**Hand-over after the visit: cargo helicopter for a power-line service company**

The customer repairs power lines and builds its own field equipment. Crews carry insulators, tools and batteries up to towers on foot. They want an unmanned cargo helicopter that we supply complete and their own workshop maintains with ordinary tools, buying standard wear parts itself. They expect to take 30 a year, for themselves and sister companies.

What they need:

- Take-off mass 200 kg, with 55 kg of payload and 20 kg of fuel aboard. Tanks for at least 30 litres, for longer flights with less load. The crews carry petrol.
- Their load frame bolts up to four M8 threads under the belly, 190 mm apart fore and aft and 124 mm across, centred under the lift. It needs 400 mm of clear height above the ground.
- With the main blades off, it travels in their vans: 4.3 m long, 1.35 m between the wheel arches, 1.8 m high.
- A crane lifts it, fully loaded, on a two-leg sling whose legs lean up to 15 degrees.
- It lands on grass and gravel, at up to twice its weight.
- If the engine stops in the air, it must still come down under control. The ground crew must be able to stop the engine at the aircraft and by radio.
- 28 V supply, as in the rest of their equipment.
- It stands and flies in rain and dust.

They compare us with hiring a manned helicopter, so the build cost should stay near 60,000 euros each.

On our side: we have machining, sheet-metal, welding, plastics and assembly shops. Regular suppliers do castings, forgings, composites, mouldings, extrusions, printing, gears, heat treatment, coatings and electronics.

---

**1. What hovering at 200 kg costs**

Hover at full mass sizes the rotor and engine. Lift is 200 x 9.81 = 1,962 N. A 3.6 m rotor sweeps 10.2 m², so ideal power is 17.4 kW. At an efficiency of about 0.65 that is 27 kW, or 258 Nm at 1,000 rpm.

A 3.0 m rotor would need 32 kW at the mast. The engine chosen below gives 30 kW there continuously, so the small rotor loses.

The crews already carry petrol, so a petrol engine drives it. The two-stroke chosen below needs oil mixed in.

I choose one main rotor and a tail rotor. A coaxial pair needs no boom, but it doubles the head and controls, which the price doesn't allow.

**2. From 6,500 rpm to 1,000**

A bought two-stroke flat twin gives 41 kW, 35 kW of it continuously. It lies under the gearbox, near the lift. A toothed belt (32 to 52 teeth) brings 6,500 rpm to 4,000, and a 12:48 bevel pair turns the drive upright at 1,000. A belt doing all 6.5:1 would need a pulley 530 mm across, between beams 190 mm apart.

- **Belt:** 41 kW at 27.7 m/s pulls 1.5 kN, and with the slack side's tension about 1.7 kN draws on the engine. Solid engine spacers keep that from drawing the pulleys together. Jack screws at the rear mounts set the tension.
- **Freewheel:** it sits in the large pulley, behind the belt. If the engine stops, main and tail rotor go on turning together. It holds 290 Nm against 98 Nm at peak.
- **Gears:** straight teeth, milled, case-hardened and ground. Spiral teeth run quieter, but at 30 sets a year their special set-up works against the price. Tooth load is 340 Nm / 83 mm = 4.1 kN. A pump returns cooled oil over the mesh.

**3. Each axis: needed and available**

| Axis | Needed | Available |
|---|---|---|
| Main rotor | 258 Nm in hover | 290 Nm rated, 340 peak |
| Clutch | 60 Nm | 90 Nm |
| Tail rotor | 258 Nm / 2.19 m = 118 N thrust, about 5 Nm | couplings 60 Nm |
| Each swashplate servo | about 14 Nm | 16 Nm rated, 28 peak |
| Tail pitch | to be measured | 4 Nm on 50 mm, 80 N |
| Throttle | to be measured | 4 Nm |

The swashplate figure allows 25 Nm of twist per blade. That is 380 N in each link, and at worst 440 N on a 32 mm servo arm.

The structure follows. At 340 Nm the 38/26 mm mast sees a nominal 41 MPa in torsion. Its M10 cross bolt sees 340 Nm / 38 mm = 9 kN on each shear plane, or 114 MPa.

**4. A head for two blades**

Two blades on one teetering spindle need no flap or lag hinges, and each blade comes off with one M14 bolt for the van. I estimate the pull at 34 kN a blade. A roller thrust bearing takes it, under an M14 bolt in the spindle's end: 34,000 / 115 mm² = 296 MPa.

Laminated blades would be lighter, but moulds and hand work go against the price. These are bonded from an extruded 6061 spar, a foam core and 0.5 mm aluminium skins. A nickel-silver nose bar brings the balance forward to the pitch axis.

**5. Driving a tail two metres away**

A 22 x 1.5 mm aluminium tube runs aft, most of it inside the 70 mm boom. On its ends alone it would whirl near 1,100 rpm. Three hanger bearings cut the longest span, from the front coupling's disc, to 520 mm and raise that to about 12,000, against 4,000 in service. An equal bevel pair in an oil bath turns the drive sideways. Weights on the tail blades' bolts cancel most of the moment that flattens their pitch.

**6. Frame, load and sling**

Four 25 x 2 mm beams in 6061 are welded to laser-cut frames. Bolted side plates carry the engine and take shear. The payload rails have the customer's four M8 threads, centred under the mast.

Each lifting eye stands on a long post. A bracket on the gearbox case props the post, so that the sling's side pull hardly bends the thin deck.

**7. Legs that take twice the weight**

Each leg takes 981 N upward, 550 mm out. The skid ties front and rear legs together and pulls with about 1.1 kN. Where the rear spar leaves its cross tube this makes 620 Nm, or 590 MPa in a 30 x 1.8 mm tube. 6061 yields near 240 MPa, so spars and cross tubes are hardened 42CrMo4. The skids carry less and stay aluminium.

**8. Skins at 30 a year**

Carbon skins would save mass, but each set takes days of laminating. Thermoformed ASA, 2.2 mm thick and routed to shape, serves the price. It is too heavy for the full fuel load, though, so the check below goes back to carbon. The bulges over the hot silencers are polycarbonate.

**9. Heat, fuel and fire**

The radiator lies under the nose grille, in the downwash, with two fans. A 0.5 mm stainless firewall with a silicone edge closes the hull between tanks and engine. The two HDPE tanks hold about 34 litres. Silencers and headers are lagged.

**10. Wires that never turn**

All servo cases are fixed, so no cable crosses a turning joint. Looms run through combs and sealed grommets. The servo board has two feeds and no relay. The stop button, the radio and the flight computer each cut ignition and fuel, and the servos stay alive for the descent.

**How it is made**

- Thermoformed and routed: skins, cowl, grille, bulges, dome, leg fairings. They need draft and even radii.
- Laser-cut, some folded: frames, deck, side plates, trays, firewall.
- Sawn or bent tube: beams, struts, spars, skids. Skid bends are two diameters in radius.
- Turned or milled: gearbox housings in 6061; main hub, grips and swashplate rings in 7075; mast and spindle in pre-hardened 42CrMo4; bevel gears in 16MnCr5, hardened after milling.
- Extruded: blade spars. Printed in PA12: ribs, blade tips, cable combs. Rotationally moulded: tanks.
- Bought: engine, clutch, freewheel, belt, couplings, bearings, servos, radiator, pumps, battery, electronics.

**Assembly and service**

1. Weld the airframe.
2. Build and shim the main gearbox on the bench, then bolt it to the deck.
3. Slide the engine in from the left; fit belt, side plates and exhausts.
4. Fit tanks, avionics and radiator.
5. Build the boom with shaft and tail gearbox; dowel and bolt it on.
6. Fit swashplate and servos, then skins, legs, tail rotor and main rotor.

Cowl, bulges, dome and right tail skin come off for service. A body skin comes off only after its landing gear and hoist post.

**Check against the brief**

The model that follows doesn't have the changes asked for below. It can't be released without them.

- Take-off at 200 kg: met on paper at sea level and 15 °C, 258 Nm against 290. Hot or thin air narrows that, so the customer must name the height and heat of its sites, and the sum be redone for them.
- 55 kg payload with 20 kg of fuel: **missed**. My empty-mass budget is 120 kg, but the pieces as designed come to an estimated 136 kg. That leaves 9 kg of fuel beside full payload. It is the price of formed skins and metal blades. For 20 kg, 11 kg must come off: carbon skins first, with glass fibre over the aerials and between carbon and aluminium, which would corrode in rain. Where the rest comes from, and at what price, has to be worked out.
- Tanks of 30 litres: met, about 34.
- Load frame: met, 190 x 124 mm, but the threads lie 30 to 40 mm above the skin, so the frame needs spacers through the 16 mm holes. Clear height: met with the legs unloaded, about 445 mm; how far they give at twice the weight has to be worked out.
- Van: met, 3.82 m with the tail disc, 1.13 m wide, 1.50 m high.
- Sling at 15 degrees: not shown yet. Each leg pulls 1.02 kN, 0.26 kN of it sideways; eyes, posts, brackets and deck must be checked for that and the crane's jerk before the proof lift.
- Landing at twice the weight: spars met on paper for a level touchdown, 590 MPa against a yield near 900. One skid first, side load and drag are still to be calculated; drop test to follow.
- Descent without engine: freewheel and live servos provide for it; sink rate and the rotor's energy for the flare need a sum first, then it is to be flown.
- Engine stop by radio: met. At the aircraft: met only while the rotor stands still, because the button lies under its disc. A broken stop wire stops nothing, and without a brake the rotor runs down by itself. The crew must get a hand-held stop transmitter with its own receiver, for use outside the disc. The engine controller must refuse to start on a broken stop wire, and signs on both flanks must keep everyone out of the disc until the rotor has run down.
- Maintenance by the customer: partly met. Bearings, seals, belt and screws are standard sizes, but both gearboxes need a press, and a new belt goes on only with the boom off. The front coupling needs a removable middle piece, so that the belt slips through the gap on edge. It may have only one flexible disc, or the shaft's front end hangs free and whirls. Screw pullers and sleeves must replace the press; both are to be tried on the first aircraft.
- 28 V: met, about 29 A in steady use against the generator's 36. Rain and dust: to be tested.
- 60,000 euros at 30 a year: not costed; prices and shop hours must be added up before release. Bonded blades, straight gears and bought units serve it; carbon skins add to the cost.

Two reserves are thin. The radiator sheds an estimated 24 kW at 25 °C against 22 in hover, so long hovers end near 31 °C. That limit is still to be measured. If the customer's sites get hotter, the radiator must grow. The flight computer must watch the coolant and leave the hover early enough to reach a clear landing place; flying forward takes less power. The main thrust bearings only rock, and I estimate 140 to 350 hours of life. They need a replacement interval from test.

design.py (build123d, millimetres) builds the pieces and their assembly, and ends with product, the parts list, where each made piece names the folder of its shop programs. Its other words: bodies: what moves as one, the first standing still; joins: how the copies of a body hold; joints: a tree, each at 0 in the pose drawn; loops: pins that close a linkage; couples: gears, screws, belts and cables; cables: drawn only; order: each copy with the way it comes from, and how far; show: about six seconds of the product at work; bends: pressed aside as the other moves; carries: the load of its use; yearly: how many are made in a year; spec: the ratings, loads, sizes and flows of such a product; drives: what moves each axis; tools: tool points with their payload; balances: it walks, flies, swims or balances. Part 1 of 6:

FILE: design.py
"""Unmanned cargo helicopter of 200 kg. The mast stands at x = 0, the nose points to -x, the left side is -y."""

import functools
import math
from bisect import bisect
from types import SimpleNamespace

from build123d import *


# ---------------------------------------------------------------- sizes of the skin

SKIN = 2.2
BOND, BUTT = 0.1, 0.15  # glue lines: in a lap, and between the rims of two shells
PAINT = 0.05  # under the heads of the tail skins' screws
SEAM, SKIN_HOLE = 2, 7  # the gap between two panels, and their holes for flanged M4 screws: room for the frame's tolerance and the plastic's growth
PLINTH = 20  # how far a sculpted body runs on past its parting plane
NOSE_X, COWL_SEAM_X, TAIL_SEAM_X, CONE_END_X = -1237, -520, 760, 2185
HULL = [  # x, half width, bottom, widest line, top, fullness
    (NOSE_X, 0, 830, 830, 830, 2.0),
    (-1197, 78, 736, 828, 915, 2.1),
    (-1150, 114, 681, 822, 956, 2.17),
    (-1055, 160, 613, 812, 1016, 2.25),
    (-910, 204, 555, 808, 1091, 2.33),
    (-770, 232, 519, 808, 1148, 2.4),
    (-560, 258, 481, 810, 1208, 2.45),
    (-275, 274, 451, 812, 1256, 2.45),
    (-50, 275, 445, 817, 1266, 2.45),
    (155, 264, 460, 828, 1251, 2.45),
    (375, 240, 515, 850, 1209, 2.45),
    (590, 206, 611, 882, 1159, 2.4),
    (810, 168, 676, 895, 1106, 2.35),
    (1000, 139, 699, 888, 1064, 2.3),
    (1170, 118, 709, 875, 1029, 2.25),
    (1460, 90, 716, 850, 975, 2.2),
    (1680, 73, 722, 830, 934, 2.15),
    (1830, 63, 733, 821, 906, 2.1),
    (2000, 53, 745, 810, 874, 2.0),
    (2200, 43, 752, 797, 842, 2.0),
]
STEP_WIDE, STEP_LEAN = 20, 0.55  # the width of the step into a recess, and what each millimetre of depth adds to it
SCOOP = [  # x and z of the lip, x and z where the floor runs out, depth
    (-250, 1170, -300, 960, -1), (-410, 1138, -350, 945, 24), (-550, 1091, -395, 925, 38), (-690, 1026, -430, 900, 44),
    (-795, 952, -455, 870, 44), (-852, 872, -465, 845, 40), (-853, 795, -465, 825, 34), (-775, 722, -458, 805, 28),
    (-648, 680, -440, 790, 22), (-508, 658, -405, 780, 14), (-370, 648, -355, 775, -1),
]
CHINE = [  # as SCOOP: the step that falls from the boom to the legs
    (1570, 858, 1562, 780, -1), (1400, 876, 1392, 780, 4), (1226, 892, 1220, 780, 7), (1008, 896, 1012, 775, 12), (826, 866, 850, 750, 16),
    (646, 808, 682, 710, 18), (470, 730, 512, 645, 17), (335, 684, 375, 595, 12), (200, 655, 235, 560, -1),
]
SINK = 8  # how deep a raised shape starts under the skin
STRAKE = [  # x and z of the lower edge, x and z of the upper edge, height
    (-912, 684, -880, 728, -4), (-882, 665, -854, 712, 8), (-828, 638, -804, 688, 11), (-722, 603, -708, 657, 11),
    (-580, 575, -572, 631, 11), (-420, 560, -416, 616, 10), (-300, 555, -299, 609, -4),
]
BULGE = [  # as STRAKE: the cover over a cylinder and its silencer
    (-472, 796, -472, 856, -5), (-425, 774, -420, 878, 26), (-320, 762, -295, 904, 60), (-190, 752, -145, 924, 90),
    (-50, 738, 15, 941, 103), (90, 724, 185, 951, 110), (230, 710, 375, 954, 116), (335, 708, 520, 953, 104),
    (390, 716, 597, 951, 58), (425, 728, 645, 948, -5),
]
DOME = [  # x, half width, top
    (-320, 40, 1240), (-275, 62, 1260), (-204, 90, 1289), (-110, 116, 1330), (-45, 124, 1342), (45, 120, 1341),
    (92, 106, 1329), (125, 88, 1288), (150, 70, 1252), (165, 58, 1228),
]
DOME_BASE_Z = 1190
UPPER_FIN = [  # x and z of the trailing edge, x and z of the leading edge, half thickness
    (2180, 824, 1735, 903, 16), (2198, 846, 1826, 912, 16), (2217, 869, 1900, 925, 16), (2252, 912, 1974, 957, 15),
    (2324, 1000, 2071, 1034, 13), (2420, 1118, 2198, 1131, 10), (2460, 1161, 2275, 1161, 9),
]
LOWER_FIN = [  # as UPPER_FIN, with the leading edge first
    (1605, 739, 2164, 775, 16), (1749, 708, 2188, 738, 16), (1822, 684, 2206, 710, 16), (1894, 643, 2238, 662, 16),
    (1966, 585, 2282, 595, 15), (2109, 440, 2387, 432, 13), (2252, 325, 2470, 306, 10), (2356, 282, 2506, 258, 9),
]
FIN_EDGE, FIN_TIP, FIN_ROOT = 0.07, 7, 18  # the share of the chord that an edge is rounded over, the same at the tip, and the height of the flare
FIN_SPARS = {  # where it leaves the boom's axis, its angle, half widths along it, and its ribs: place, both ends, both screws
    "upper": SimpleNamespace(rows=UPPER_FIN, x=1965, angle=42, widths=[(100, 11), (405, 6)], ribs={"root": (230, -110, 70, -70, 40), "tip": (390, -88, 55, -60, 30)}),
    "lower": SimpleNamespace(rows=LOWER_FIN, x=1912, angle=-49, widths=[(120, 12), (575, 7)], ribs={"root": (200, -104, 90, -70, 70), "middle": (380, -90, 110, -55, 75), "tip": (560, -70, 88, -40, 55)}),
}
FIN_SPAR, FIN_SADDLE, FIN_INSERT = 4, 28, (5.6, 6)  # thickness; half width at the boom; diameter and length

BULGE_RIM = [(-486, 826), (-460, 882), (-320, 914), (-140, 940), (20, 958), (200, 966), (400, 969), (600, 965), (654, 950), (634, 896), (534, 797),
             (442, 718), (350, 699), (220, 702), (80, 711), (-60, 722), (-200, 734), (-330, 745), (-454, 766)]
BULGE_SCREWS = [(-370, 898), (-60, 941), (350, 960), (560, 838), (-260, 747), (40, 721)]
BULGE_WINDOW = [(-175, 752, 20), (200, 736), (385, 738, 20), (440, 915, 20), (20, 915), (-160, 902, 20)]  # in the body skin, under the bulge
LOUVRES = [  # count, width, the ends of the first slot, the ends of the last
    (5, 24, (-188, 788, -154, 867), (1, 780, 44, 878)),
    (5, 22, (92, 782, 126, 872), (266, 775, 326, 878)),
    (14, 11, (104, 907, 126, 925), (498, 913, 526, 930)),
    (10, 13, (66, 757, 74, 749), (346, 745, 356, 736)),
    (7, 13, (401, 760, 407, 766), (518, 892, 569, 896)),
]
EXHAUST_X, EXHAUST_Z, EXHAUST_PORT = 330, 803, 42
SCOOP_SLITS = [  # under the scoop's lip: the cowl's lets the cooling air out, the body's airs the tank bay
    [(-860, 850, 5), (-826, 912, 150), (-777, 962, 200), (-690, 1024, 300), (-620, 1060, 300), (-550, 1089, 5), (-543, 1073, 5), (-611, 1043, 300), (-679, 1007, 300), (-763, 948, 200), (-809, 901, 150), (-843, 851, 5)],
    [(-496, 1108, 4), (-412, 1134, 3.5), (-409, 1126, 3.5), (-491, 1094, 4)],
]
CHIN_HOLE, CHIN_HOLES_X, CHIN_HOLES_Y = 50, (-968, -1022, -1073, -1120, -1161), 31  # more outlets for the cooling air, under the nose
GRILLE_EDGE = [(-1100, 922), (-978, 1013), (-837, 1084), (-697, 1143), (-592, 1186)]
GRILLE_ENDS = [(-570, 1228), (-1190, 1228), (-1190, 964)]
GRILLE_PLANE = Plane((-870, 0, 1040), x_dir=(math.cos(math.radians(24)), 0, math.sin(math.radians(24))), z_dir=(-math.sin(math.radians(24)), 0, math.cos(math.radians(24))))
GRILLE_RIM = [(-322, 0), (-312, 50), (-270, 100), (-170, 126), (0, 134), (170, 130), (300, 122), (350, 95), (364, 0)]  # half of it, in its plane
GRILLE_SLOTS, GRILLE_PITCH, GRILLE_SLOT = 20, 26, (196, 20)
DOME_RIM = [(-294, 0), (-278, 54), (-204, 101), (-110, 126), (-20, 131), (60, 125), (104, 119), (141, 110), (162, 55), (170, 0)]  # half of it, in plan
DOME_HOLE = 156
DOME_SCREWS = [(-240, 73), (128, 92)]  # x and y, on both sides
COAMING_D, COAMING_TOP, COAMING_FLARE = 206, 1270, (1.1, 0.3)  # the collar round the mast opening, under the dome
BELLY_HOLE, HOIST_HOLE, LEAD_HOLE, PANEL_HOLE = 16, 20, 17, 22.5  # the last is IEC 60947's
PEEP_HOLE = 30  # over the oil sight glass
TAIL_OPENING_D = 126  # round the tail gearbox

SKID_D, SKID_WALL, SKID_BEND, SKID_Y = 26, 3.5, 52, 550  # the corners are as tight as the tube bends
LEGS = {  # heel: where the skid starts to bend; knee: x and z of the cross tube; rows: x and z of both edges, half thickness
    "front": dict(heel=-782, knee=(-135, 668), roots=((-278, 686), (263, 680)), rows=[
        (-716, 219, -664, 192, 19.5), (-570, 377, -457, 322, 26), (-440, 516, -222, 460, 36), (-352, 609, 20, 574, 43), (-296, 668, 212, 658, 38), (-240, 712, 330, 708, 16)]),
    "rear": dict(heel=764, knee=(160, 532), roots=((-43, 542), (285, 548)), rows=[
        (640, 172, 678, 200, 19.5), (440, 280, 528, 334, 26), (250, 382, 420, 430, 35), (90, 470, 345, 496, 41), (-15, 527, 300, 535, 35), (-90, 568, 250, 574, 14)]),
}
FAIRING_GAP = 2  # between a leg fairing and the skin
FAIRING_START, SPAR_START, SKID_BOLT_AT, SKID_END, RIB_AT, RIB_THICK = 10, 220, 290, 330, 560, 10  # along a leg
SPAR_D, SPAR_WALL, SPAR_BEND, SPAR_END_Y = 30, 1.8, 60, 15
SPAR_OPENING = (36, 38)  # length and width of the slot in the body skin

# ---------------------------------------------------------------- standard sizes

PITCH = {3: 0.5, 4: 0.7, 5: 0.8, 6: 1, 8: 1.25, 10: 1.5, 12: 1.75, 14: 2, 16: 2}  # ISO 261 coarse threads
CLEAR = {3: 3.4, 4: 4.5, 5: 5.5, 6: 6.6, 8: 9, 10: 11, 14: 15}  # ISO 273 clearance holes
FLATS = {3: 5.5, 4: 7, 5: 8.5, 6: 10, 8: 13, 10: 16, 12: 18, 14: 21}  # across a socket head, and across the flats of a hexagon
NUT_HEIGHT = {6: (5.2, 7), 8: (6.8, 9.2), 10: (8.4, 11.4), 12: (10.8, 14.4), 14: (12.8, 17)}  # ISO 7040: the hexagon, and over the nylon ring
KEY_12, KEY_8, KEY_5, GEAR_KEY, KEY_4 = (12, 8, 40, 5), (8, 7, 45, 4), (5, 5, 14, 3), (5, 5, 10, 3), (4, 4, 14, 2.5)  # DIN 6885: width, height, length, depth in the shaft
CLIP_40, CLIP_16, CLIP_15 = (37.5, 46.5, 1.75), (15.2, 20.6, 1), (14.3, 19.5, 1)  # DIN 471: groove, far edge, thickness
CLIP_100 = (102.6, 95.8, 2.5)  # snap ring SB 100: an even band without lugs
K5, N7 = 0.01, -0.02  # ISO 286: what a bearing seat has over its size, on a shaft and in a housing
LEAD, ARC = -0.5, "arc"  # in an outline: a corner with a lead-in chamfer, and the middle of an arc


def groove(d, floor, z, width):
    return [(d, z), (floor, z), (floor, z + width), (d, z + width)]


def ball_zone(d, z0, z1):
    return [(math.sqrt(d * d - 4 * z * z), z, how) for z, how in ((z0, 0), ((z0 + z1) / 2, ARC), (z1, 0))]


def tube(bore, outside, z0, z1):
    return [(bore, z0), (outside, z0), (outside, z1), (bore, z1)]


def tapped_end(m, z, depth, way=1):
    """The outline of a blind thread in the end face at z; way is the side that the face looks to."""
    floor = z - way * (depth + 3.5 * PITCH[m])
    return [(m, z), (m, z - way * depth), (m - PITCH[m], z - way * depth), (m - PITCH[m], floor), (0, floor)][::way]


def both_ends(half):
    return [(d, -z, *how) for d, z, *how in half[::-1]] + half


def bevel(module, teeth, mate, shafts, face, shift, phase):
    """A straight bevel gear with its apex at the origin and its back toward +z; phase is where its first gap lies."""
    cone = math.atan2(math.sin(math.radians(shafts)), mate / teeth + math.cos(math.radians(shafts)))
    heel = module * teeth / 2 / math.sin(cone)
    tip, floor = module * (1 + shift), module * (shift - 1.2)
    rim = [(2 * along * (math.sin(cone) + up / heel * math.cos(cone)), along * (math.cos(cone) - up / heel * math.sin(cone)))
           for along, up in ((heel - face, floor - 1.5), (heel - face, tip), (heel, tip), (heel, floor - 1.5))]
    return SimpleNamespace(module=module, teeth=teeth, cone=cone, heel=heel, toe=heel - face, tip=tip, floor=floor, shift=shift, phase=phase, rim=rim)


# ---------------------------------------------------------------- sizes of the axes

HUB_Z, APEX_Z = 1438, 1028  # the teeter bolt, and where the input shaft meets the mast
SLOPE, TAIL_REACH = 6, 2206  # the input and tail shaft runs down aft, from the mast to the tail rotor's axis
TEETER, TAIL_AZIMUTH = 0.9, 49
BACKLASH, PRESSURE_ANGLE = 0.3, 20
CROWN = bevel(4, 48, 12, 90 - SLOPE, 28, -0.4, 0)
PINION = bevel(4, 12, 48, 90 - SLOPE, 28, 0.4, 15)
TAIL_WHEEL = bevel(3, 16, 16, 90, 10, 0, 0)
TAIL_PINION = bevel(3, 16, 16, 90, 10, 0, SLOPE - TAIL_AZIMUTH + 180 / 16)
BELT_PITCH, BELT_CENTRES, ENGINE_TEETH, INPUT_TEETH = 8, 210.5, 32, 52  # HTD 8M, 760 long
BELT_CORD, BELT_BACK, BELT_SPAN = 0.69, 2.2, (192, 242)  # the cord over the tips, the back's thickness, from and to along the shaft

# ---------------------------------------------------------------- sizes of the airframe

BEAM, BEAM_WALL, BEAM_Y, LOWER_Z, UPPER_Z = 25, 2, 107.5, 600, 947.5
LOWER_NOSE_X, UPPER_NOSE_X, BUSH_D = -820, -590, 11
BEAM_BUSH = [(CLEAR[6], -BEAM), (BUSH_D + 0.05, -BEAM, LEAD), (BUSH_D + 0.05, 0, LEAD), (CLEAR[6], 0)]
WEB, WEB_BEND, WEB_RIM = 4, 4, 28  # the cross frames: sheet, inside radius of their tabs, width of their rims
TAB_WIDE, TAB_SCREW, TAB_END = 20, 19, 8
FORE, AFT = "fore", "aft"
FRAMES = {  # edge: heights, each with the edge's distance under the skin or the way its tab is bent; bars: from and to what height the web is closed
    "front": SimpleNamespace(x=COWL_SEAM_X, bars=[(575, 625), (922, 973), (1003, 1220)], edge=[
        (481, 10), (505, FORE), (535, AFT), (600, 14), (700, 24), (820, 22), (950, 34), (1070, 48), (1140, FORE), (1175, AFT), (1210, 10)]),
    "firewall": SimpleNamespace(x=-205, bars=[(440, 628), (920, 1012), (1160, 1270)], edge=[
        (453, 10), (490, AFT), (545, AFT), (650, 12), (800, 12), (920, 12), (1020, AFT), (1110, 12), (1200, AFT), (1254, 14)]),
    "rear": SimpleNamespace(x=386, bars=[(510, 640), (905, 962), (1120, 1210)], edge=[
        (524, 10), (560, AFT), (610, 14), (690, 34), (800, 26), (920, 14), (1020, AFT), (1100, 10), (1160, AFT), (1202, 10)]),
    "boom": SimpleNamespace(x=TAIL_SEAM_X, bars=[(830, 1120)], edge=[
        (668, 10), (690, AFT), (718, FORE), (830, 28), (905, AFT), (965, FORE), (1050, AFT), (1090, FORE), (1115, 10)]),
    "middle": SimpleNamespace(x=1300, bars=[(790, 1010)], edge=[(716, 10), (752, AFT), (870, 16), (930, AFT), (980, 10), (1001, 10)]),
    "tail": SimpleNamespace(x=1800, bars=[(795, 920)], edge=[(738, 10), (770, 9), (822, AFT), (872, 9), (905, 10)]),
}
FIREWALL_X, REAR_X = FRAMES["firewall"].x, FRAMES["rear"].x
FIREWALL, FIREWALL_EDGE, FIREWALL_SEAL = 0.5, 6, (16, 2.5)  # the sheet; its edge under the skin's face; width and thickness of the strip that closes the gap
FIREWALL_SCREWS = [(side * y, z) for side in (-1, 1) for y, z in ((110, 495), (205, 600), (249, 780), (228, 960), (193, 1115), (105, 1205), (40, 935))]
DECK_THICK, DECK_TOP = 5, UPPER_Z + BEAM / 2 + 5
DECK = [(135, -120, 12), (135, 120, 12), (45, 120, 10), (16, 162, 10), (-16, 162, 10), (-45, 120, 10), (-135, 120, 12), (-135, -120, 12), (-45, -120, 10), (-16, -162, 10), (16, -162, 10), (45, -120, 10)]
FEET = [(x, y) for x in (-112, 112) for y in (-72, 72)]
HOIST_Y, HOIST_HIGH = 146, 271
HOIST_POST = [(0, -16), (8, -16, -1), (8, -3), (6.4, -3), (6.4, 0), (16, 0, LEAD), (16, HOIST_HIGH, LEAD), *tapped_end(8, HOIST_HIGH, 16)]
HOIST_BRACKET = SimpleNamespace(reach=50, drop=30, wall=4, long=44, hole=16.5, screws=(13, 19), under_cover=2)  # a stock angle
SIDE_THICK, SIDE_BOLTS_X = 3, {LOWER_Z: (-178, -92, 20, 115, 205, 315), UPPER_Z: (-178, 20, 315)}  # a bolt each side of every leg block
SIDE_PLATE = [(-195, LOWER_Z - BEAM / 2, 8), (335, LOWER_Z - BEAM / 2, 8), (335, UPPER_Z + BEAM / 2 - 1, 8), (-195, UPPER_Z + BEAM / 2 - 1, 8)]
SIDE_WINDOWS = [[(-152, 768, 10), (-20, 754, 10), (-5, 891, 10), (-138, 905, 10)], [(25, 800, 10), (190, 922, 10), (25, 922, 10)],
                [(95, 775, 10), (275, 628, 10), (275, 922, 10)], [(-75, 628, 10), (100, 628, 10), (55, 725, 10), (-75, 725, 10)]]
CROSS_D, CROSS_WALL, CROSS_HALF = 35, 2.3, {"front": 205, "rear": 135}
BLOCK_THICK, BLOCK_WIDE, BLOCK_END, LEG_BOLT_SEAT = 25, 54, 38, 30
BLOCK_Y = BEAM_Y - BEAM / 2 - BLOCK_THICK / 2
RAIL, RAIL_SPAN, PAYLOAD_X = (16, 25), (-214, 185), 95
RAIL_Y, RAIL_Z = BLOCK_Y - (BLOCK_THICK + RAIL[0]) / 2, LEGS["rear"]["knee"][1] - CROSS_D / 2 - 2 - RAIL[1] / 2
UPPER_STRUT = SimpleNamespace(d=30, wall=3, foot_z=UPPER_Z - 6, end=(48, 74))  # the upper pair bears the tail rotor's thrust in bending
LOWER_STRUT = SimpleNamespace(d=25, wall=2, foot_z=LOWER_Z + 8, end=(UPPER_STRUT.end[0], -UPPER_STRUT.end[1]))
BOOM_D, BOOM_WALL, BOOM_END = 70, 2, TAIL_REACH - 46
BOOM_PLATE, BOOM_FLANGE, BOOM_PAD = 8, 8, (144, 190, 18)
BOOM_BOLTS = [(-58, -36), (58, -36), (-58, 36), (58, 36), (0, -80), (0, 80)]
BOOM_DOWELS, DOWEL_D = [(-58, 0), (58, 0)], 6
HANGERS_AT = (800, 1220, 1650)

# ---------------------------------------------------------------- sizes of the main gearbox; turned outlines are diameters and heights

CASE_BORE, CASE_WALL, CASE_FLOOR, CASE_FOOT, CASE_TOP, CASE_FACE = 204, 4, -58, DECK_TOP - APEX_Z, 30, 130
FOOT_THICK, CASE_PAD, CASE_PILOT = 10, 117, 76
FOOT = [(CASE_FACE + 5, -84, 13), (CASE_FACE + 5, 84, 13), (44, CASE_PAD, 10), (-44, CASE_PAD, 10), (-125, 84, 13), (-125, -84, 13), (-44, -CASE_PAD, 10), (44, -CASE_PAD, 10)]
COVER_PCD, COVER_TOP, GUIDE_PCD, GUIDE_FLANGE, CROWN_PCD, CARTRIDGE_PCD = 222, 38, 81, (73, 79), 74, 80
SIGHT_Z, DRAIN_Z, PORT_X, PORT_R, SENSOR_ANGLE, BREATHER_ANGLE, UNION_HIGH = -30, -48, 22, 88, 120, 240, 20
SHIM = 0.5  # nominal: the shims at the crown's hub and under the pinion's cartridge are picked to set backlash and contact
FOOT_BEARING_Z, MAST_BEARINGS_Z, CROWN_HUB_SPAN, CROWN_WEB, CROWN_SEAT = -72, (40, 55), (-52, -7), (36, 44), 39.97
MAST_D, GUIDE_D, MAST_CLIP_Z, MAST_SEAL_Z, COVER_RING_Z, CARTRIDGE_RING_AT = 37.96, 45.95, 70.05, 76, 26.2, 120
RING_GROOVE, FACE_GROOVE = 3.4, 1.2  # width for an O-ring of 2.5, depth for one of 1.5; all are squeezed by a fifth
SOCKET_Z, MAST_BOLT_Z = -31, -55  # from the teeter bolt
MAST_TOP = HUB_Z + SOCKET_Z - APEX_Z
MAST = [(26, FOOT_BEARING_Z), (35 + K5, FOOT_BEARING_Z, LEAD), (35 + K5, CASE_FLOOR), (CROWN_SEAT, CASE_FLOOR, LEAD), *groove(CROWN_SEAT, CLIP_40[0], CROWN_HUB_SPAN[0] - 1.9, 1.85), (CROWN_SEAT, CROWN_HUB_SPAN[1]),
        (47, CROWN_HUB_SPAN[1]), (47, MAST_BEARINGS_Z[0]), (40 + K5, MAST_BEARINGS_Z[0]), *groove(40 + K5, CLIP_40[0], MAST_CLIP_Z, 1.85), (40 + K5, 88), (MAST_D, 92), (MAST_D, MAST_TOP, -1), (26, MAST_TOP)]
CROWN_HUB_ENDS = (CROWN_HUB_SPAN[0] + SHIM, CROWN_HUB_SPAN[1] - SHIM)
CROWN_HUB = [(40, CROWN_HUB_ENDS[0], LEAD), (90, CROWN_HUB_ENDS[0], LEAD), (90, -CROWN_WEB[1], LEAD), (55.98, -CROWN_WEB[1]), (55.98, CROWN_HUB_ENDS[1], LEAD), (40, CROWN_HUB_ENDS[1], LEAD)]
CROWN_BLANK = [(56, CROWN_WEB[0], LEAD), (124, CROWN_WEB[0]), *CROWN.rim, (180, 45), (180, 52, LEAD), (156, 52), (146, CROWN_WEB[1]), (56, CROWN_WEB[1], LEAD)]
COVER = [(60, 32), (192, 32), (192, 22), (203.86, 22, -1), *groove(203.86, 200, COVER_RING_Z - RING_GROOVE / 2, RING_GROOVE), (203.86, CASE_TOP), (238, CASE_TOP), (238, COVER_TOP, LEAD), (94, COVER_TOP, 3),
         (94, GUIDE_FLANGE[0], LEAD), (72, GUIDE_FLANGE[0]), (72, GUIDE_FLANGE[0] - FACE_GROOVE), (68 + N7, GUIDE_FLANGE[0] - FACE_GROOVE, -0.3), (68 + N7, MAST_BEARINGS_Z[0]), (60, MAST_BEARINGS_Z[0])]
GUIDE = [(52, 70.1, LEAD), (67.92, 70.1, LEAD), (67.92, GUIDE_FLANGE[0]), (94, GUIDE_FLANGE[0]), (94, GUIDE_FLANGE[1], LEAD), (62, GUIDE_FLANGE[1], 2), (62, 90, -2), (GUIDE_D, 90, 2), (GUIDE_D, 244, -1),
         (41, 244), (41, MAST_SEAL_Z + 7), (52, MAST_SEAL_Z + 7)]
CONES_AT, CARTRIDGE_END, FREEWHEEL_SPAN, FREEWHEEL_D = (106, 156), 184, (190, 244), 68
CARTRIDGE = [(47 + N7, CONES_AT[0], LEAD), (61.97, CONES_AT[0], -1), *groove(61.97, 58, CARTRIDGE_RING_AT - RING_GROOVE / 2, RING_GROOVE), (61.97, CASE_FACE + SHIM), (96, CASE_FACE + SHIM), (96, CASE_FACE + 8, LEAD), (58, CASE_FACE + 8, 2),
             (58, CARTRIDGE_END, LEAD), (47 + N7, CARTRIDGE_END, LEAD), (47 + N7, CONES_AT[1]), (41, CONES_AT[1]), (41, CONES_AT[0] + 15), (47 + N7, CONES_AT[0] + 15)]
PINION_BLANK = [(0, PINION.rim[0][1]), *PINION.rim, (32, 102), (32, CONES_AT[0]), (25 + K5, CONES_AT[0]), (25 + K5, 243, LEAD), (18.4, 243), (18.4, 245), (20, 245), (20, 254, -0.8), (14.99, 254), (14.99, 277, LEAD), (0, 277)]
CONE_SPACER = [(25.1, 0, LEAD), (31, 0), (31, 35), (25.1, 35, LEAD)]
SLEEVE_LONG = 19
SEAL_SLEEVE = [(25.1, 0, LEAD), (32, 0, LEAD), (32, SLEEVE_LONG, LEAD), (28.6, SLEEVE_LONG), (28.6, SLEEVE_LONG - FACE_GROOVE), (25.1, SLEEVE_LONG - FACE_GROOVE)]
INPUT_PULLEY_SPAN, PULLEY_FLANGE, PULLEY_PCD = (187, FREEWHEEL_SPAN[1]), (53, 92, 1.5), 63
FREEWHEEL_RACE = [(40, FREEWHEEL_SPAN[0]), *groove(40, 46, FREEWHEEL_SPAN[0] + 13, 28), (40, FREEWHEEL_SPAN[1])]  # the sprags' track stands between its two bearings
FREEWHEEL_SEAT, KEEPER, KEEPER_PCD = FREEWHEEL_D - 0.07, (58, 98, 2), 86  # the pulley is shrunk on, and stays tight to 105 C
COUPLING_D, COUPLING_LONG, COUPLING_AT, STUB_KEY_AT = 56, 50, 255, 11
SHAFT_D, SHAFT_WALL, SHAFT_SPAN, SHAFT_PINS_AT = 22, 1.5, (310, TAIL_REACH - 140), (10, 24)
PIN_SLEEVE = [(22.1, 2, LEAD), (25, 2), (25, 32), (22.1, 32, LEAD)]
SHAFT_END = [(0, -27), (14.99, -27, LEAD), (14.99, -3), (22, -3), (22, 0), (18.9, 0), (18.9, 32, -1), (0, 32)]
HANGER_SLEEVE = [(22.1, -9), (28, -9), (28, -3.5), (25 + K5, -3.5), (25 + K5, 9, LEAD), (22.1, 9)]
HANGER = [(33, -7), (65.6, -7, -1), (65.6, 7, -1), (37 + N7, 7, LEAD), (37 + N7, -3.5), (33, -3.5)]
SETTING_ROD, SETTING_ROD_R, CLAMP_HOLE, CLAMP_SCREW_AT = 6, 26, 10, TAIL_REACH - 93

# ---------------------------------------------------------------- sizes of the swashplate and its controls

SWASH_Z, SWASH_LIFT, SWASH_TILT, ROD_END_TILT, TAIL_SWING = 1235, 12.5, 8, 13, 9.3
SERVO_ANGLES, SERVO_ROD_R, SERVO_Z, SERVO_ARM, SERVO_FACE_R, SERVO_SWING = (180, 60, 300), 76, 80, 32, 101, 42
SERVO_CASE, SERVO_EAR, SERVO_SCREWS, ARM_SPAN = (-18, 58, 36, 66), (12, 4), [(x, y) for x in (-24, 64) for y in (-11.5, 11.5)], (8, 18)
BRACKET_WIDE, BRACKET_HIGH, BRACKET_FOOT, BRACKET_THICK, BRACKET_SHIFT = 106, 65, 25, 6, 12
BALL_D, BALL_WIDE, ROD_END_LONG, ROD_END_THREAD = 12.7, 14, 30, 16
STAR_SPAN, STAR_BALL_Z, RETAINER_PCD, LUG = (-28, -16), -22, 70, (74, 14)
SWASH_BALL = [(46, -18, LEAD), *ball_zone(60, -18, 0), *ball_zone(60, 0, 18)[1:], (46, 18, LEAD)]
FIXED_RING = [(62, STAR_SPAN[0]), (156, STAR_SPAN[0]), (156, STAR_SPAN[1]), (86, STAR_SPAN[1]), (86, -5), (80 + K5, -5), (80 + K5, -0.1, LEAD), *ball_zone(60.1, -0.1, -7.9)]
RETAINER = [(79.98, 0, LEAD), (79.98, 5), (86, 5), (86, 8, LEAD), *ball_zone(60.1, 8, 0)]
TURNING_RING = [(108, -12.5), (108, -8), (156, -8), (156, 8), (94, 8), (94, 5), (100 + N7, 5), *groove(100 + N7, CLIP_100[0], -7.6, 2.6)[::-1], (100 + N7, -12.5, LEAD)]
SCISSOR_R, SCISSOR_RISE, SCISSOR_LINK, SCISSOR_THICK, COLLAR_D, COLLAR_THICK, KNUCKLE = 39, 75, 53, 9.8, 60, 14, 12
COLLAR_SCREWS, DOG_D, DOG_LONG, DOG_THREAD = (180, 270), 4, 3, 7  # ISO 4028 M6x10
ARM_PINCH, LEVER_PINCH = (4, -11, 3, 18), (3, -6.5, 2, 11)  # the screw that clamps a lever on its square, its place, the slit, the lever's width
SCISSOR_STUD = [(0, -8), (17, -8, -2), (17, 10, -2), (8, 10), (8, 16), (4.7, 16), (4.7, 18), (6, 18), (6, 35, -0.8), (0, 35)]
SERVO_ROD, PITCH_ROD = [both_ends([(8, half - 21, LEAD), (4.7, half - 21), (4.7, half - 19), (6, half - 19), (6, half, -0.8), (0, half)]) for half in (34, 86)]

# ---------------------------------------------------------------- sizes of the rotors; heights run along the blade from the rotor's axis

MAIN = SimpleNamespace(
    pitch=5.5, link_r=66, radius=1800, chord=140, nose=4.5, tongue=(4, 4), spar=53, lap=8, cell=(30, 10), root=160, bolt_at=188, bolt=14, fork_end=218, slot_from=158, gap=48, flats=68, pad_wide=40,
    skin_from=(221, 300), tip=60, rake=35, bar=260, shoulder=46, journal=(30 + K5, 2), bearings_at=(50, 120), thrust_at=97, journal_end=138, horn_m=6, horn_screws=(77, 91), horn_thick=16, stud=(6, 13),
    grip=[(47 + N7, 50, LEAD), (66, 50, -2), (66, 146), (76, 154), (76, 218, 8), (47 + N7, 218), (47 + N7, 97), (32, 97), (32, 70), (41, 70), (41, 68), (47 + N7, 68)],
    horn=[(29, 100), (29, 64), (58, 29, 10), (58, BALL_WIDE / 2), (74, BALL_WIDE / 2), (74, 33, 10), (39, 69, 6), (39, 100, 3)],
    fillet_ring=[(34.2, 46), (38, 46), (38, 48), (35, 49.5), (35, 50), (30.05, 50), (30.05, 48.1)],
    backing=[(30.05, 108, LEAD), (46, 108), (46, 119), (35, 119), (35, 120), (30.05, 120)],
    washer=[(14.5, 0), (35, 0), (35, 6, LEAD), (14.5, 6)])
TAIL = SimpleNamespace(
    pitch=6, link_r=30, radius=385, chord=70, nose=6.4, tongue=(1.5, 2), spar=28, lap=5, cell=(16, 4), root=66, bolt_at=79, bolt=8, fork_end=93, slot_from=65, gap=29, flats=39, pad_wide=22,
    skin_from=(95, 106), tip=10, rake=0, bar=90, shoulder=12, journal=(15 + K5, 1.5), bearings_at=(15, 47), thrust_at=36.25, journal_end=54, horn_m=3, horn_screws=(27, 33), horn_thick=8, stud=(4, 7.5),
    grip=[(28 + N7, 15, LEAD), (36, 15, -1), (36, 57), (44, 63), (44, 93, 4), (28 + N7, 93), (28 + N7, 36.25), (17.5, 36.25), (17.5, 23), (24, 23), (24, 22), (28 + N7, 22)],
    horn=[(16, 39), (16, 18), (26, 9, 4), (26, 2), (34, 2), (34, 13, 4), (20.5, 22, 3.5), (20.5, 39, 1)],
    fillet_ring=[(18.2, 12), (22, 12), (22, 13), (19, 14.5), (19, 15), (15.05, 15), (15.05, 13.6)],
    backing=[(15.05, 42, LEAD), (27, 42), (27, 46.5), (19, 46.5), (19, 47), (15.05, 47)],
    washer=[(8.4, 0), (19, 0), (19, 3, LEAD), (8.4, 3)])
HORN_PLAY = 0.1  # of a pitch horn's foot between the flanks of its slot
AIRFOIL, BLADE_SKIN, TIP_TONGUE = 0.12, 0.5, 30  # NACA 0012
CELL_ROOM = (0.5, 0.3)  # for the glue round the root bar, in width and thickness
CORE_END, TRIM_WEIGHT, TRIM_WEIGHT_AT = 0.92, (8, 24), 22  # share of the chord; diameter and length; ahead of the pitch axis
HUB = [(0, SOCKET_Z), (38, SOCKET_Z), (38, -72, -1), (58, -72, -1), (58, -40, 4), (108, -32), (108, 32), (56, 42, 4), (56, 65, 14), (0, 65)]
HUB_BLOCK, HUB_SLOT, HUB_NECK, SPINDLE_FLATS, TEETER_RANGE = (86, 76), (40, 52, 13), 54, 37.9, 8
DAMPER_SEAT, DAMPER_SPAN = 58, (25, 42)
DAMPER = [(36.2, DAMPER_SPAN[0]), (DAMPER_SEAT - 0.1, DAMPER_SPAN[0]), (DAMPER_SEAT - 0.1, DAMPER_SPAN[1]), (43, DAMPER_SPAN[1]), (36.2, 29)]
TEETER_D, TEETER_CLIP_AT = 16, HUB_BLOCK[1] / 2 + 0.5
TEETER_PIN = both_ends([*groove(TEETER_D + 0.02, CLIP_16[0], TEETER_CLIP_AT, 1.1), (TEETER_D + 0.02, 42, -1), (0, 42)])
TEETER_BUSH = [(TEETER_D + 0.06, 19), (24, 19), (24, 20), (18, 20), (18, 36, -0.3), (TEETER_D + 0.06, 36)]
SPINDLE = both_ends([(46, 12), (36, 22), (36, MAIN.shoulder), (MAIN.journal[0], MAIN.shoulder, MAIN.journal[1]), (MAIN.journal[0], MAIN.journal_end, LEAD), *tapped_end(14, MAIN.journal_end, 33)])
TAIL_HUB = both_ends([(30, TAIL.shoulder, -1), (TAIL.journal[0], TAIL.shoulder, TAIL.journal[1]), (TAIL.journal[0], TAIL.journal_end, LEAD), *tapped_end(8, TAIL.journal_end, 19)])
TAIL_HUB_THICK, WEIGHT_THICK = 22, 8
PITCH_WEIGHT = [(8.1, 0), (22, 0, LEAD), (22, WEIGHT_THICK, LEAD), (8.1, WEIGHT_THICK)]

# ---------------------------------------------------------------- sizes of the tail gearbox and pitch control

TAIL_CASE = [(0, -12), (60, -12), (60, -80, LEAD), (65.7, -80, -1), (65.7, BOOM_END - TAIL_REACH), (BOOM_D, BOOM_END - TAIL_REACH), (BOOM_D, -40), (102, -40, 14), (102, 51, 38), (0, 51)]
TAIL_FLAT, TAIL_BORE, CAP_PCD, CAP_TOP, PLATE_PCD, PLATE_SPAN, NECK_SCREWS_AT = 34, 56, 65, 39, 40, (49, 52), -60
CAP_RIM = [(32 + N7, 43.05), (32 + N7, TAIL_FLAT, LEAD), (46, TAIL_FLAT), (46, 30), (55.97, 30, LEAD), (55.97, TAIL_FLAT), (74, TAIL_FLAT), (74, CAP_TOP, LEAD), (50, CAP_TOP, 1)]
CLOSED_CAP = [*CAP_RIM, (50, 48, 3), (0, 48), (0, 44.5), (26, 44.5), (26, 43.05)]
OPEN_CAP = [*CAP_RIM, (50, PLATE_SPAN[0], LEAD), (24, PLATE_SPAN[0], LEAD), (24, 43.05)]
NECK_BEARINGS_AT, NECK_END, NECK_SEAL_AT, NECK_RING_AT = (34, 74), 83, 44, 42
NECK = [(32 + N7, 34, LEAD), (59.97, 34, -1), *groove(59.97, 56, NECK_RING_AT - RING_GROOVE / 2, RING_GROOVE), (59.97, 80), (65, 80), (65, NECK_END, LEAD), (32 + N7, NECK_END, LEAD), (32 + N7, 74),
        (24, 74), (24, NECK_SEAL_AT + 7), (26, NECK_SEAL_AT + 7), (26, 43), (32 + N7, 43)]
TAIL_WHEEL_BLANK = [(0, TAIL_WHEEL.rim[0][1]), *TAIL_WHEEL.rim, (38, 32), (20, 32), (20, NECK_BEARINGS_AT[0]), (15 + K5, NECK_BEARINGS_AT[0]), *groove(15 + K5, CLIP_15[0], NECK_END + 0.05, 1.1)[:3],
                    (14.99, NECK_END + 1.15), (14.99, 107, LEAD), (0, 107)]
TAIL_PINION_SPAN = (19.5, TAIL_FLAT)
TAIL_PINION_BLANK = [(15, TAIL_PINION_SPAN[0], LEAD), (28.8, TAIL_PINION_SPAN[0]), *TAIL_PINION.rim[1:], (TAIL_PINION.rim[3][0], 33.5), (20, 33.5), (20, TAIL_FLAT), (15, TAIL_FLAT, LEAD)]
RING_AT, YOKE_AT, TAIL_LINK, LINK_THICK, GUIDE_PIN_R, TAIL_SERVO_AT = 67, 90, 31, 3.8, 32.5, (-50, 24, 63)
TAIL_OUT = YOKE_AT + TAIL_LINK + TAIL.link_r * math.sin(math.radians(TAIL.pitch))  # the rotor's plane, to the left of the boom
TAIL_SEAT = TAIL_OUT - TAIL_HUB_THICK / 2
OUTPUT_SHAFT = [(0, -43), (15 + K5, -43, LEAD), (15 + K5, -TAIL_PINION_SPAN[0]), (19, -TAIL_PINION_SPAN[0]), (19, TAIL_FLAT), (15 + K5, TAIL_FLAT), (15 + K5, 51), (14.96, 51.5), (14.96, TAIL_SEAT, LEAD), (11.98, TAIL_SEAT),
                (11.98, 133.5, LEAD), (8, 133.5), (8, 136.5), (10, 136.5), (10, 151, -1), (0, 151)]
SLIDER = [(15, -5.5, LEAD), (23.5, -5.5), (23.5, -3.5), (20 + K5, -3.5), (20 + K5, 2.5), (19.04, 3.4), (19.04, 27, LEAD), (15, 27, LEAD)]
RING_SCREW_PCD, RING_SCREW_SEAT = 37.4, 8.5
LEVER_SLOT = (0.8 - TAIL_SERVO_AT[0], 3, 5.1)  # radius, length, width
ARM_LONG, LEVER_LONG = SERVO_ARM + 9, 9 - TAIL_SERVO_AT[0]
SMALL_SERVO, SMALL_SERVO_SCREWS, LEVER_SPAN = (-33, 11, 22, 44), [(-28, -6), (-28, -38), (6, -38), (6, -14)], (3, 9)

# ---------------------------------------------------------------- sizes of the engine bay and the nose

CYLINDER_AT, INTAKE_AT, INTAKE_FACE, MOUNTS, MOUNT_SPAN = -60, -22, -85, [(-88, -110), (-50, 80)], (90, BEAM_Y + BEAM / 2)
MOUNT_HIGH = MOUNT_SPAN[1] - MOUNT_SPAN[0]
ENGINE_SPACER = [(CLEAR[8], 0), (34, 0, LEAD), (34, MOUNT_HIGH, LEAD), (CLEAR[8], MOUNT_HIGH)]
JACK_BLOCK, JACK_AT, JACK_SCREW, JACK_PITCH = (20, 14, 42), 26, 35, 28  # thickness, height and length; over the rear mount; the screw's length; between its two bolts
PORT, PORT_SCREWS, HEADER_D, HEADER_WALL, HEADER_BEND, HEADER_AT, HEADER_FLANGE = (170, 22), 31, 38, 1.5, 60, 125, 6
SILENCER_OUT, SILENCER_D, SILENCER_WALL, SILENCER_SPAN, TAILPIPE_AT, TAILPIPE_D, TAILPIPE_SPAN, STAY_AT = 285, 100, 1, (85, 380), 352, 32, (25, 79), 330
STAY_LONG = SILENCER_OUT - SILENCER_D / 2 - MOUNT_SPAN[1] - SIDE_THICK
STAY = [(0, 0), (14, 0, LEAD), (14, STAY_LONG, LEAD), *tapped_end(8, STAY_LONG, 16)]
LAGGING, PIPE_LAGGING, HEADER_LAGGING = 5, 3, 4
CLUTCH_KEY_AT, CLUTCH_END = 147, 250
CLUTCH_JOURNAL = [(26, 178), *groove(26, 22, 200, 30), (26, CLUTCH_END)]  # the drum runs on the hub, and is held there both ways
THROTTLE_PLATE, THROTTLE_TOP, THROTTLE_SCREWS, THROTTLE_SERVO_OUT, THROTTLE_BORE = 3, 28, 48, 48, 40
THROTTLE_COUPLING = [(5.2, 3.2), (14, 3.2, LEAD), (14, 14.8, LEAD), (5.2, 14.8)]  # the bore is the square broach's pilot
TANK, TANK_WALL, TANK_ROUND, TANK_X, TANK_Y, TANK_NECK, TANK_NECK_Y, TANK_BORE = (294, 216, 314), 3, 30, -364, 112, (50, 18), 45, 40
SHELF, SHELF_HALF, STRAP, STRAP_Y = 2, 200, (25, 1.5), 75
SHELF_TOP = LOWER_Z + BEAM / 2 + SHELF
RADIATOR, RADIATOR_SCREWS, RADIATOR_STAY, RADIATOR_TANK = (-225, 305, -85, -25), (-100, 240), 3, 35
FAN_D, FAN_DEEP, FANS_AT, HOSE_D, HOSE_Y = 225, 45, (158, -78), 22, 30
RADIATOR_HALF = BEAM_Y + BEAM / 2
RADIATOR_BRACKET = [(-955, 936, 5), (COWL_SEAM_X - WEB / 2, 936), (COWL_SEAM_X - WEB / 2, 1060), (-625, 1104, 12), (-955, 957, 8)]
BRACKET_WINDOW = [(-860, 964, 6), (-550, 964, 10), (-550, 1040, 10), (-626, 1069, 10)]
BAFFLE, GASKET, AVIONICS_WALL_X, ROOF_END, ROOF_SLOPE = 2, 3, -935, (COWL_SEAM_X - 4, 1006), 27
ROOF_SLOT, ROOF_NOTCH = (170, 6), (24, 14)  # for a radiator bracket, and for the fans' cable
TRAY_SPAN, TRAY_HALF, TRAY_THICK, ISOLATORS_X, ISOLATOR_HIGH, ISOLATOR_THREAD, ISOLATOR_WASHER = (-920, -545), 125, 4, (-800, -570), 20, 8, 3
TRAY_TOP = LOWER_Z + BEAM / 2 + ISOLATOR_HIGH + TRAY_THICK
BATTERY, BATTERY_X = (130, 180, 165), -840
BOARD, BOARD_ROUND, BOARD_THICK, BOARD_HOLES, BOARD_X, BOARD_Y, BOARD_LIFT = (100, 104), 3, 1.6, (90, 94), -714, 58, 8
POWER_SOCKETS = {name: (-39, 17.2 * (2 - k)) for k, name in enumerate(("fans", "generator", "battery", "servo feed 1", "servo feed 2"))}
POWER_SOCKETS |= {name: (38, y) for name, y in (("engine controller", 28), ("fuel valve", 17), ("fuel pump", 6), ("oil pump", -7), ("radio", -28), ("flight computer", -38.5))} | {"stop button": (41, -17.5)}
SERVO_SOCKETS = {name: (32, 38 - 11 * k) for k, name in enumerate(("swash servo 2", "swash servo 1", "swash servo 3", "flight computer", "tail servo", "throttle servo", "height sensor", "compass"))}
SERVO_SOCKETS |= {"servo feed 1": (-30, 22), "servo feed 2": (-30, 36)}
FUSED_LINES, FUSE_AT, FUSE_PEG = ("generator", "battery", "fans", "servo feed 1", "servo feed 2"), (17, -3), 2.4  # a blade fuse's holder, from its socket, and the hole for its peg
COMB, COMB_HIGH, COMB_SLOTS, COMBS_Y = (11, 60, 12), 12, [9 * k - 22.5 for k in range(6)], {"front": 66, "rear": 151}  # thickness, width, how far it reaches down the web
GROMMET, HOSE_GROMMET, GROMMET_Z, UPPER_GROMMET_Z, HOSE_GROMMET_Z = (20, 26, 28.5), (28, 34, 38), 595, 987, 983  # bore, hole, rim; the firewall's are filled with sealant
GROMMETS_AT = [(y, GROMMET_Z) for y in (-60, 0, 60)] + [(y, UPPER_GROMMET_Z) for y in (-100, -66, 66, 100)]
DROP_X, KEEL_RUN_Z, FILLER_AT = -535, 552, (160, 595)
STOP_BUTTON_AT, HEIGHT_SENSOR_AT, TAIL_LEAD_AT = (560, 1040), (428, -38), (2056, 808)
MASTER_SWITCH_AT, OIL_COUPLING_AT = (-385, 515), (150, 1060)

# ---------------------------------------------------------------- sculpted bodies


def curve(knots, rows):
    """A natural cubic spline through the rows, as a function of the knots' parameter."""
    steps = [b - a for a, b in zip(knots, knots[1:])]
    columns = []
    for values in zip(*rows):
        lead, rest = [0], [0]
        for i in range(1, len(steps)):
            pivot = 2 * (steps[i - 1] + steps[i]) - steps[i - 1] * lead[-1]
            kink = 6 * ((values[i + 1] - values[i]) / steps[i] - (values[i] - values[i - 1]) / steps[i - 1])
            lead.append(steps[i] / pivot)
            rest.append((kink - steps[i - 1] * rest[-1]) / pivot)
        bends = [0]
        for a, b in zip(lead[::-1], rest[::-1]):
            bends.insert(0, b - a * bends[0])
        columns.append((values, bends))

    def at(t):
        i = min(max(bisect(knots, t) - 1, 0), len(steps) - 1)
        b = (t - knots[i]) / steps[i]
        a = 1 - b
        return [a * v[i] + b * v[i + 1] + ((a**3 - a) * m[i] + (b**3 - b) * m[i + 1]) * steps[i] ** 2 / 6 for v, m in columns]

    return at


def spread(first, last, count):
    return [first + (last - first) * k / (count - 1) for k in range(count)]


def root(function, low, high):
    """Where the function changes its sign between low and high."""
    sign = function(low) > 0
    for _ in range(30):
        middle = (low + high) / 2
        low, high = (middle, high) if (function(middle) > 0) == sign else (low, middle)
    return low


def squareness(fullness):
    """0 for an ellipse (fullness 2), 1 for a rectangle."""
    corner = 0.25 ** (1 / fullness)
    return (2 * corner - 1) / corner**2

def arch(v, fullness):
    """Across (-1 to 1) and up (0 to 1) on half a rounded section, for v from 0 to 1."""
    c, s = -math.cos(math.pi * v), math.sin(math.pi * v)
    r = math.sqrt(2 / (1 + math.sqrt(1 - 4 * squareness(fullness) * (c * s) ** 2)))
    return c * r, s * r


def normal(surface, t, v, step=1e-4):
    """The outward normal of a surface, which is a function of two parameters."""
    return (surface(t + step, v) - surface(t - step, v)).cross(surface(t, v + step) - surface(t, v - step)).normalized()


def smooth(points):
    return Edge.make_spline(points, parameters=list(range(len(points))))


def ribbed(surface, stations, inset, back, across=spread(0, 1, 25)):
    """The solid that lies inset under a surface: a loft through plane ribs, each closed toward back."""
    ribs = []
    for t in stations:
        a, b, c = (surface(t, v) for v in (across[0], across[len(across) // 2], across[-1]))
        way, points = (b - a).cross(c - a).normalized(), []
        for v in across:
            under, s = lambda s: surface(s, v) - normal(surface, s, v) * inset, t
            for _ in range(2 if inset else 0):
                off = (under(s) - a).dot(way)
                s -= off * 1e-3 / ((under(s + 1e-3) - a).dot(way) - off)
            point = under(s)
            points.append(point - way * (point - a).dot(way))
        flare = (points[-1] - points[0]).normalized() * (0.1 * back.length)
        corners = [points[-1], points[-1] + back + flare, points[0] + back - flare, points[0]]
        ribs.append(Wire([smooth(points), *(Edge.make_line(p, q) for p, q in zip(corners, corners[1:]))]))
    return Solid.make_loft(ribs)


hull_row = curve([math.sqrt(row[0] - NOSE_X) for row in HULL], [row[1:] for row in HULL])


def station(x):
    return math.sqrt(x - NOSE_X)


def hull(t, v):
    """The left flank, from the keel (v = 0) to the spine (v = 1)."""
    half, bottom, widest, top, fullness = hull_row(t)
    c, s = arch(v, fullness)
    middle = (bottom + top) / 2
    return Vector(NOSE_X + t * t, -half * s, middle + c * (top - bottom) / 2 + (widest - middle) * (1 - c * c))


def hull_v(x, z):
    half, bottom, widest, top, fullness = hull_row(station(x))
    high, egg = (top - bottom) / 2, widest - (bottom + top) / 2
    c = max(-1, min(1, 2 * (z - widest) / (high + math.sqrt(high * high - 4 * egg * (z - widest)))))
    return math.atan2(math.sqrt((1 - c * c) / (1 - squareness(fullness) * c * c)), -c) / math.pi


def half_width(x, z):
    return -hull(station(x), hull_v(x, z)).Y


def touching(t, v, inset=0):
    """The plane that touches the skin, or lies inset under it; its normal points out, its X aft."""
    out = normal(hull, t, v)
    return Plane(hull(t, v) - out * inset, x_dir=Vector(1, 0, 0) - out * out.X, z_dir=out)


def on_hull(x, z, inset=0, side=-1):
    return touching(station(x), hull_v(x, z) * -side, inset)


def round_hull(x, y, top):
    """The plane that touches the skin at x and y, on the spine or on the belly."""
    v = math.copysign(root(lambda v: -hull(station(x), v).Y - abs(y), 0.5, 1 if top else 0), -y)
    return touching(station(x), v)


def hull_body(x0, x1, inset):
    """The left half of the hull between two stations."""
    return ribbed(hull, spread(station(x0), station(x1), 24), inset, Vector(0, PLINTH + inset, 0))


def trough(rows, inset):
    """What a recess takes from the left flank: a rounded step under its lip, and a floor that runs out."""
    row = curve(range(len(rows)), rows)

    def surface(t, v):
        x0, z0, x1, z1, deep = row(t)
        step = (STEP_WIDE + STEP_LEAN * deep) / math.dist((x0, z0), (x1, z1))
        u = 2 * step * v + (1 - 2 * step) * v**6
        x, z = x0 + (x1 - x0) * (u - step / 6), z0 + (z1 - z0) * (u - step / 6)
        sunk = (deep + 0.5) * math.sin(math.pi / 2 * min(u / step, 1)) ** 2 * (1 - u) * (1 - u / 3) - 0.5
        return Vector(x, sunk - half_width(x, z), z)

    return ribbed(surface, spread(0, len(rows) - 1, 3 * len(rows) - 2), inset, Vector(0, -50, 0))


def blister(rows, fullness, lean, inset):
    """A raised shape on the left flank; its sides lean in by a share of its width."""
    row = curve(range(len(rows)), rows)

    def surface(t, v):
        x0, z0, x1, z1, high = row(t)
        c, s = arch(v, fullness)
        u = (1 + c * (1 - lean * s)) / 2
        x, z = x0 + (x1 - x0) * u, z0 + (z1 - z0) * u
        return Vector(x, SINK - half_width(x, z) - (high + SINK) * s, z)

    return ribbed(surface, spread(0, len(rows) - 1, 3 * len(rows) - 2), inset, Vector(0, PLINTH + inset, 0), spread(0.01, 0.99, 19) if lean < 0.3 else spread(0.06, 0.94, 11))


def fin_surface(rows):
    """The left face of a fin, and its length: it flares into the boom, and falls away to its edges and its tip."""
    knots = [abs(row[1] + row[3] - rows[0][1] - rows[0][3]) / 2 for row in rows]
    row, length = curve(knots, rows), knots[-1]

    def surface(t, v):
        x0, z0, x1, z1, half = row(t)
        u = 0.5 + (1 + FIN_EDGE) * (v - 0.5 - 0.12 * math.sin(2 * math.pi * v))
        flare = FIN_ROOT / 2.5 * math.log(1 + math.exp(2.5 * (1 - t / FIN_ROOT)))
        full = 1 - math.exp(-u / FIN_EDGE) - math.exp((u - 1) / FIN_EDGE) - math.exp((t - length) / FIN_TIP)
        return Vector(x0 + (x1 - x0) * u, -(half + flare) * full, z0 + (z1 - z0) * u)

    return surface, length


def fin(rows, inset):
    surface, length = fin_surface(rows)
    return ribbed(surface, [(length + 4) * (s - 0.11 * math.sin(2 * math.pi * s)) for s in spread(0, 1, 30)], inset, Vector(0, PLINTH + inset, 0))


@functools.cache
def cowl_body(inset):
    half = hull_body(NOSE_X + inset + 0.3, COWL_SEAM_X + 40 + inset, inset)
    bead = blister(STRAKE, 2, 0.35, inset).split(Plane.YZ.offset(COWL_SEAM_X + 30), Keep.BOTTOM)
    return half.cut(trough(SCOOP, inset)).fuse(bead)


def collar(z, v):
    long, wide = (COAMING_D / 2 + (COAMING_TOP - z) * flare for flare in COAMING_FLARE)
    return Vector(long * math.cos(math.pi * v), -wide * math.sin(math.pi * v), z)


@functools.cache
def flank_body(inset):
    half = hull_body(COWL_SEAM_X - 40 - inset, TAIL_SEAM_X + 40 + inset, inset)
    bead = blister(STRAKE, 2, 0.35, inset).split(Plane.YZ.offset(COWL_SEAM_X - 30))
    coaming = ribbed(collar, [DOME_BASE_Z + 20, COAMING_TOP + 20 + inset], inset, Vector(0, 15 + inset, 0))
    return half.cut(trough(SCOOP, inset), trough(CHINE, inset)).fuse(bead, coaming)


@functools.cache
def tail_body(inset):
    half = hull_body(TAIL_SEAM_X - 40 - inset, CONE_END_X - inset, inset)
    return half.cut(trough(CHINE, inset)).fuse(fin(UPPER_FIN, inset), fin(LOWER_FIN, inset))


@functools.cache
def bulge_body(inset):
    return hull_body(-540 - inset, 700 + inset, inset - SKIN - 2 * BOND).fuse(blister(BULGE, 3, 0.16, inset))


@functools.cache
def dome_body(inset):
    row = curve(range(len(DOME)), DOME)

    def surface(t, v):
        x, half, top = row(t)
        c, s = arch(v, 4)
        return Vector(x, half * c * (1.06 - 0.12 * s), DOME_BASE_Z + (top - DOME_BASE_Z) * s)

    spine = ribbed(hull, spread(station(-340 - inset), station(200 + inset), 10), inset - SKIN - 2 * BOND, Vector(0, 0, -PLINTH - 2 * inset), spread(0.75, 1.25, 15))
    return spine.fuse(ribbed(surface, spread(0, len(DOME) - 1, 28), inset, Vector(0, 0, -5)))


@functools.cache
def grille_body(inset):
    cap = ribbed(hull, spread(station(-1205 - inset), station(-500 + inset), 24), inset + SKIN + BOND, Vector(0, 0, -PLINTH - 2 * inset), spread(0.64, 1.36, 19))
    return GRILLE_PLANE.to_local_coords(cap)


@functools.cache
def leg(name):
    """The left leg: its middle plane (X along the spar from the end of the skid's bend, Z outward), its knee, and the corner of the skid's bend."""
    sizes = LEGS[name]
    heel, way = Vector(sizes["heel"], -SKID_Y, SKID_D / 2), Vector(math.copysign(1, sizes["heel"]), 0, 0)
    a, b = (Vector(x, -half_width(x, z), z) for x, z in sizes["roots"])
    corner = heel
    for _ in range(20):
        out = (b - corner).cross(a - corner).normalized()
        knee = in_plane(corner, out, *sizes["knee"])
        along = (knee - corner).normalized()
        reach = SKID_BEND * math.tan(math.radians(way.get_angle(along)) / 2)
        corner = heel + way * reach
    return Plane(corner + along * reach, x_dir=along, z_dir=out), knee, corner


def in_plane(origin, out, x, z):
    return Vector(x, origin.Y - ((x - origin.X) * out.X + (z - origin.Z) * out.Z) / out.Y, z)
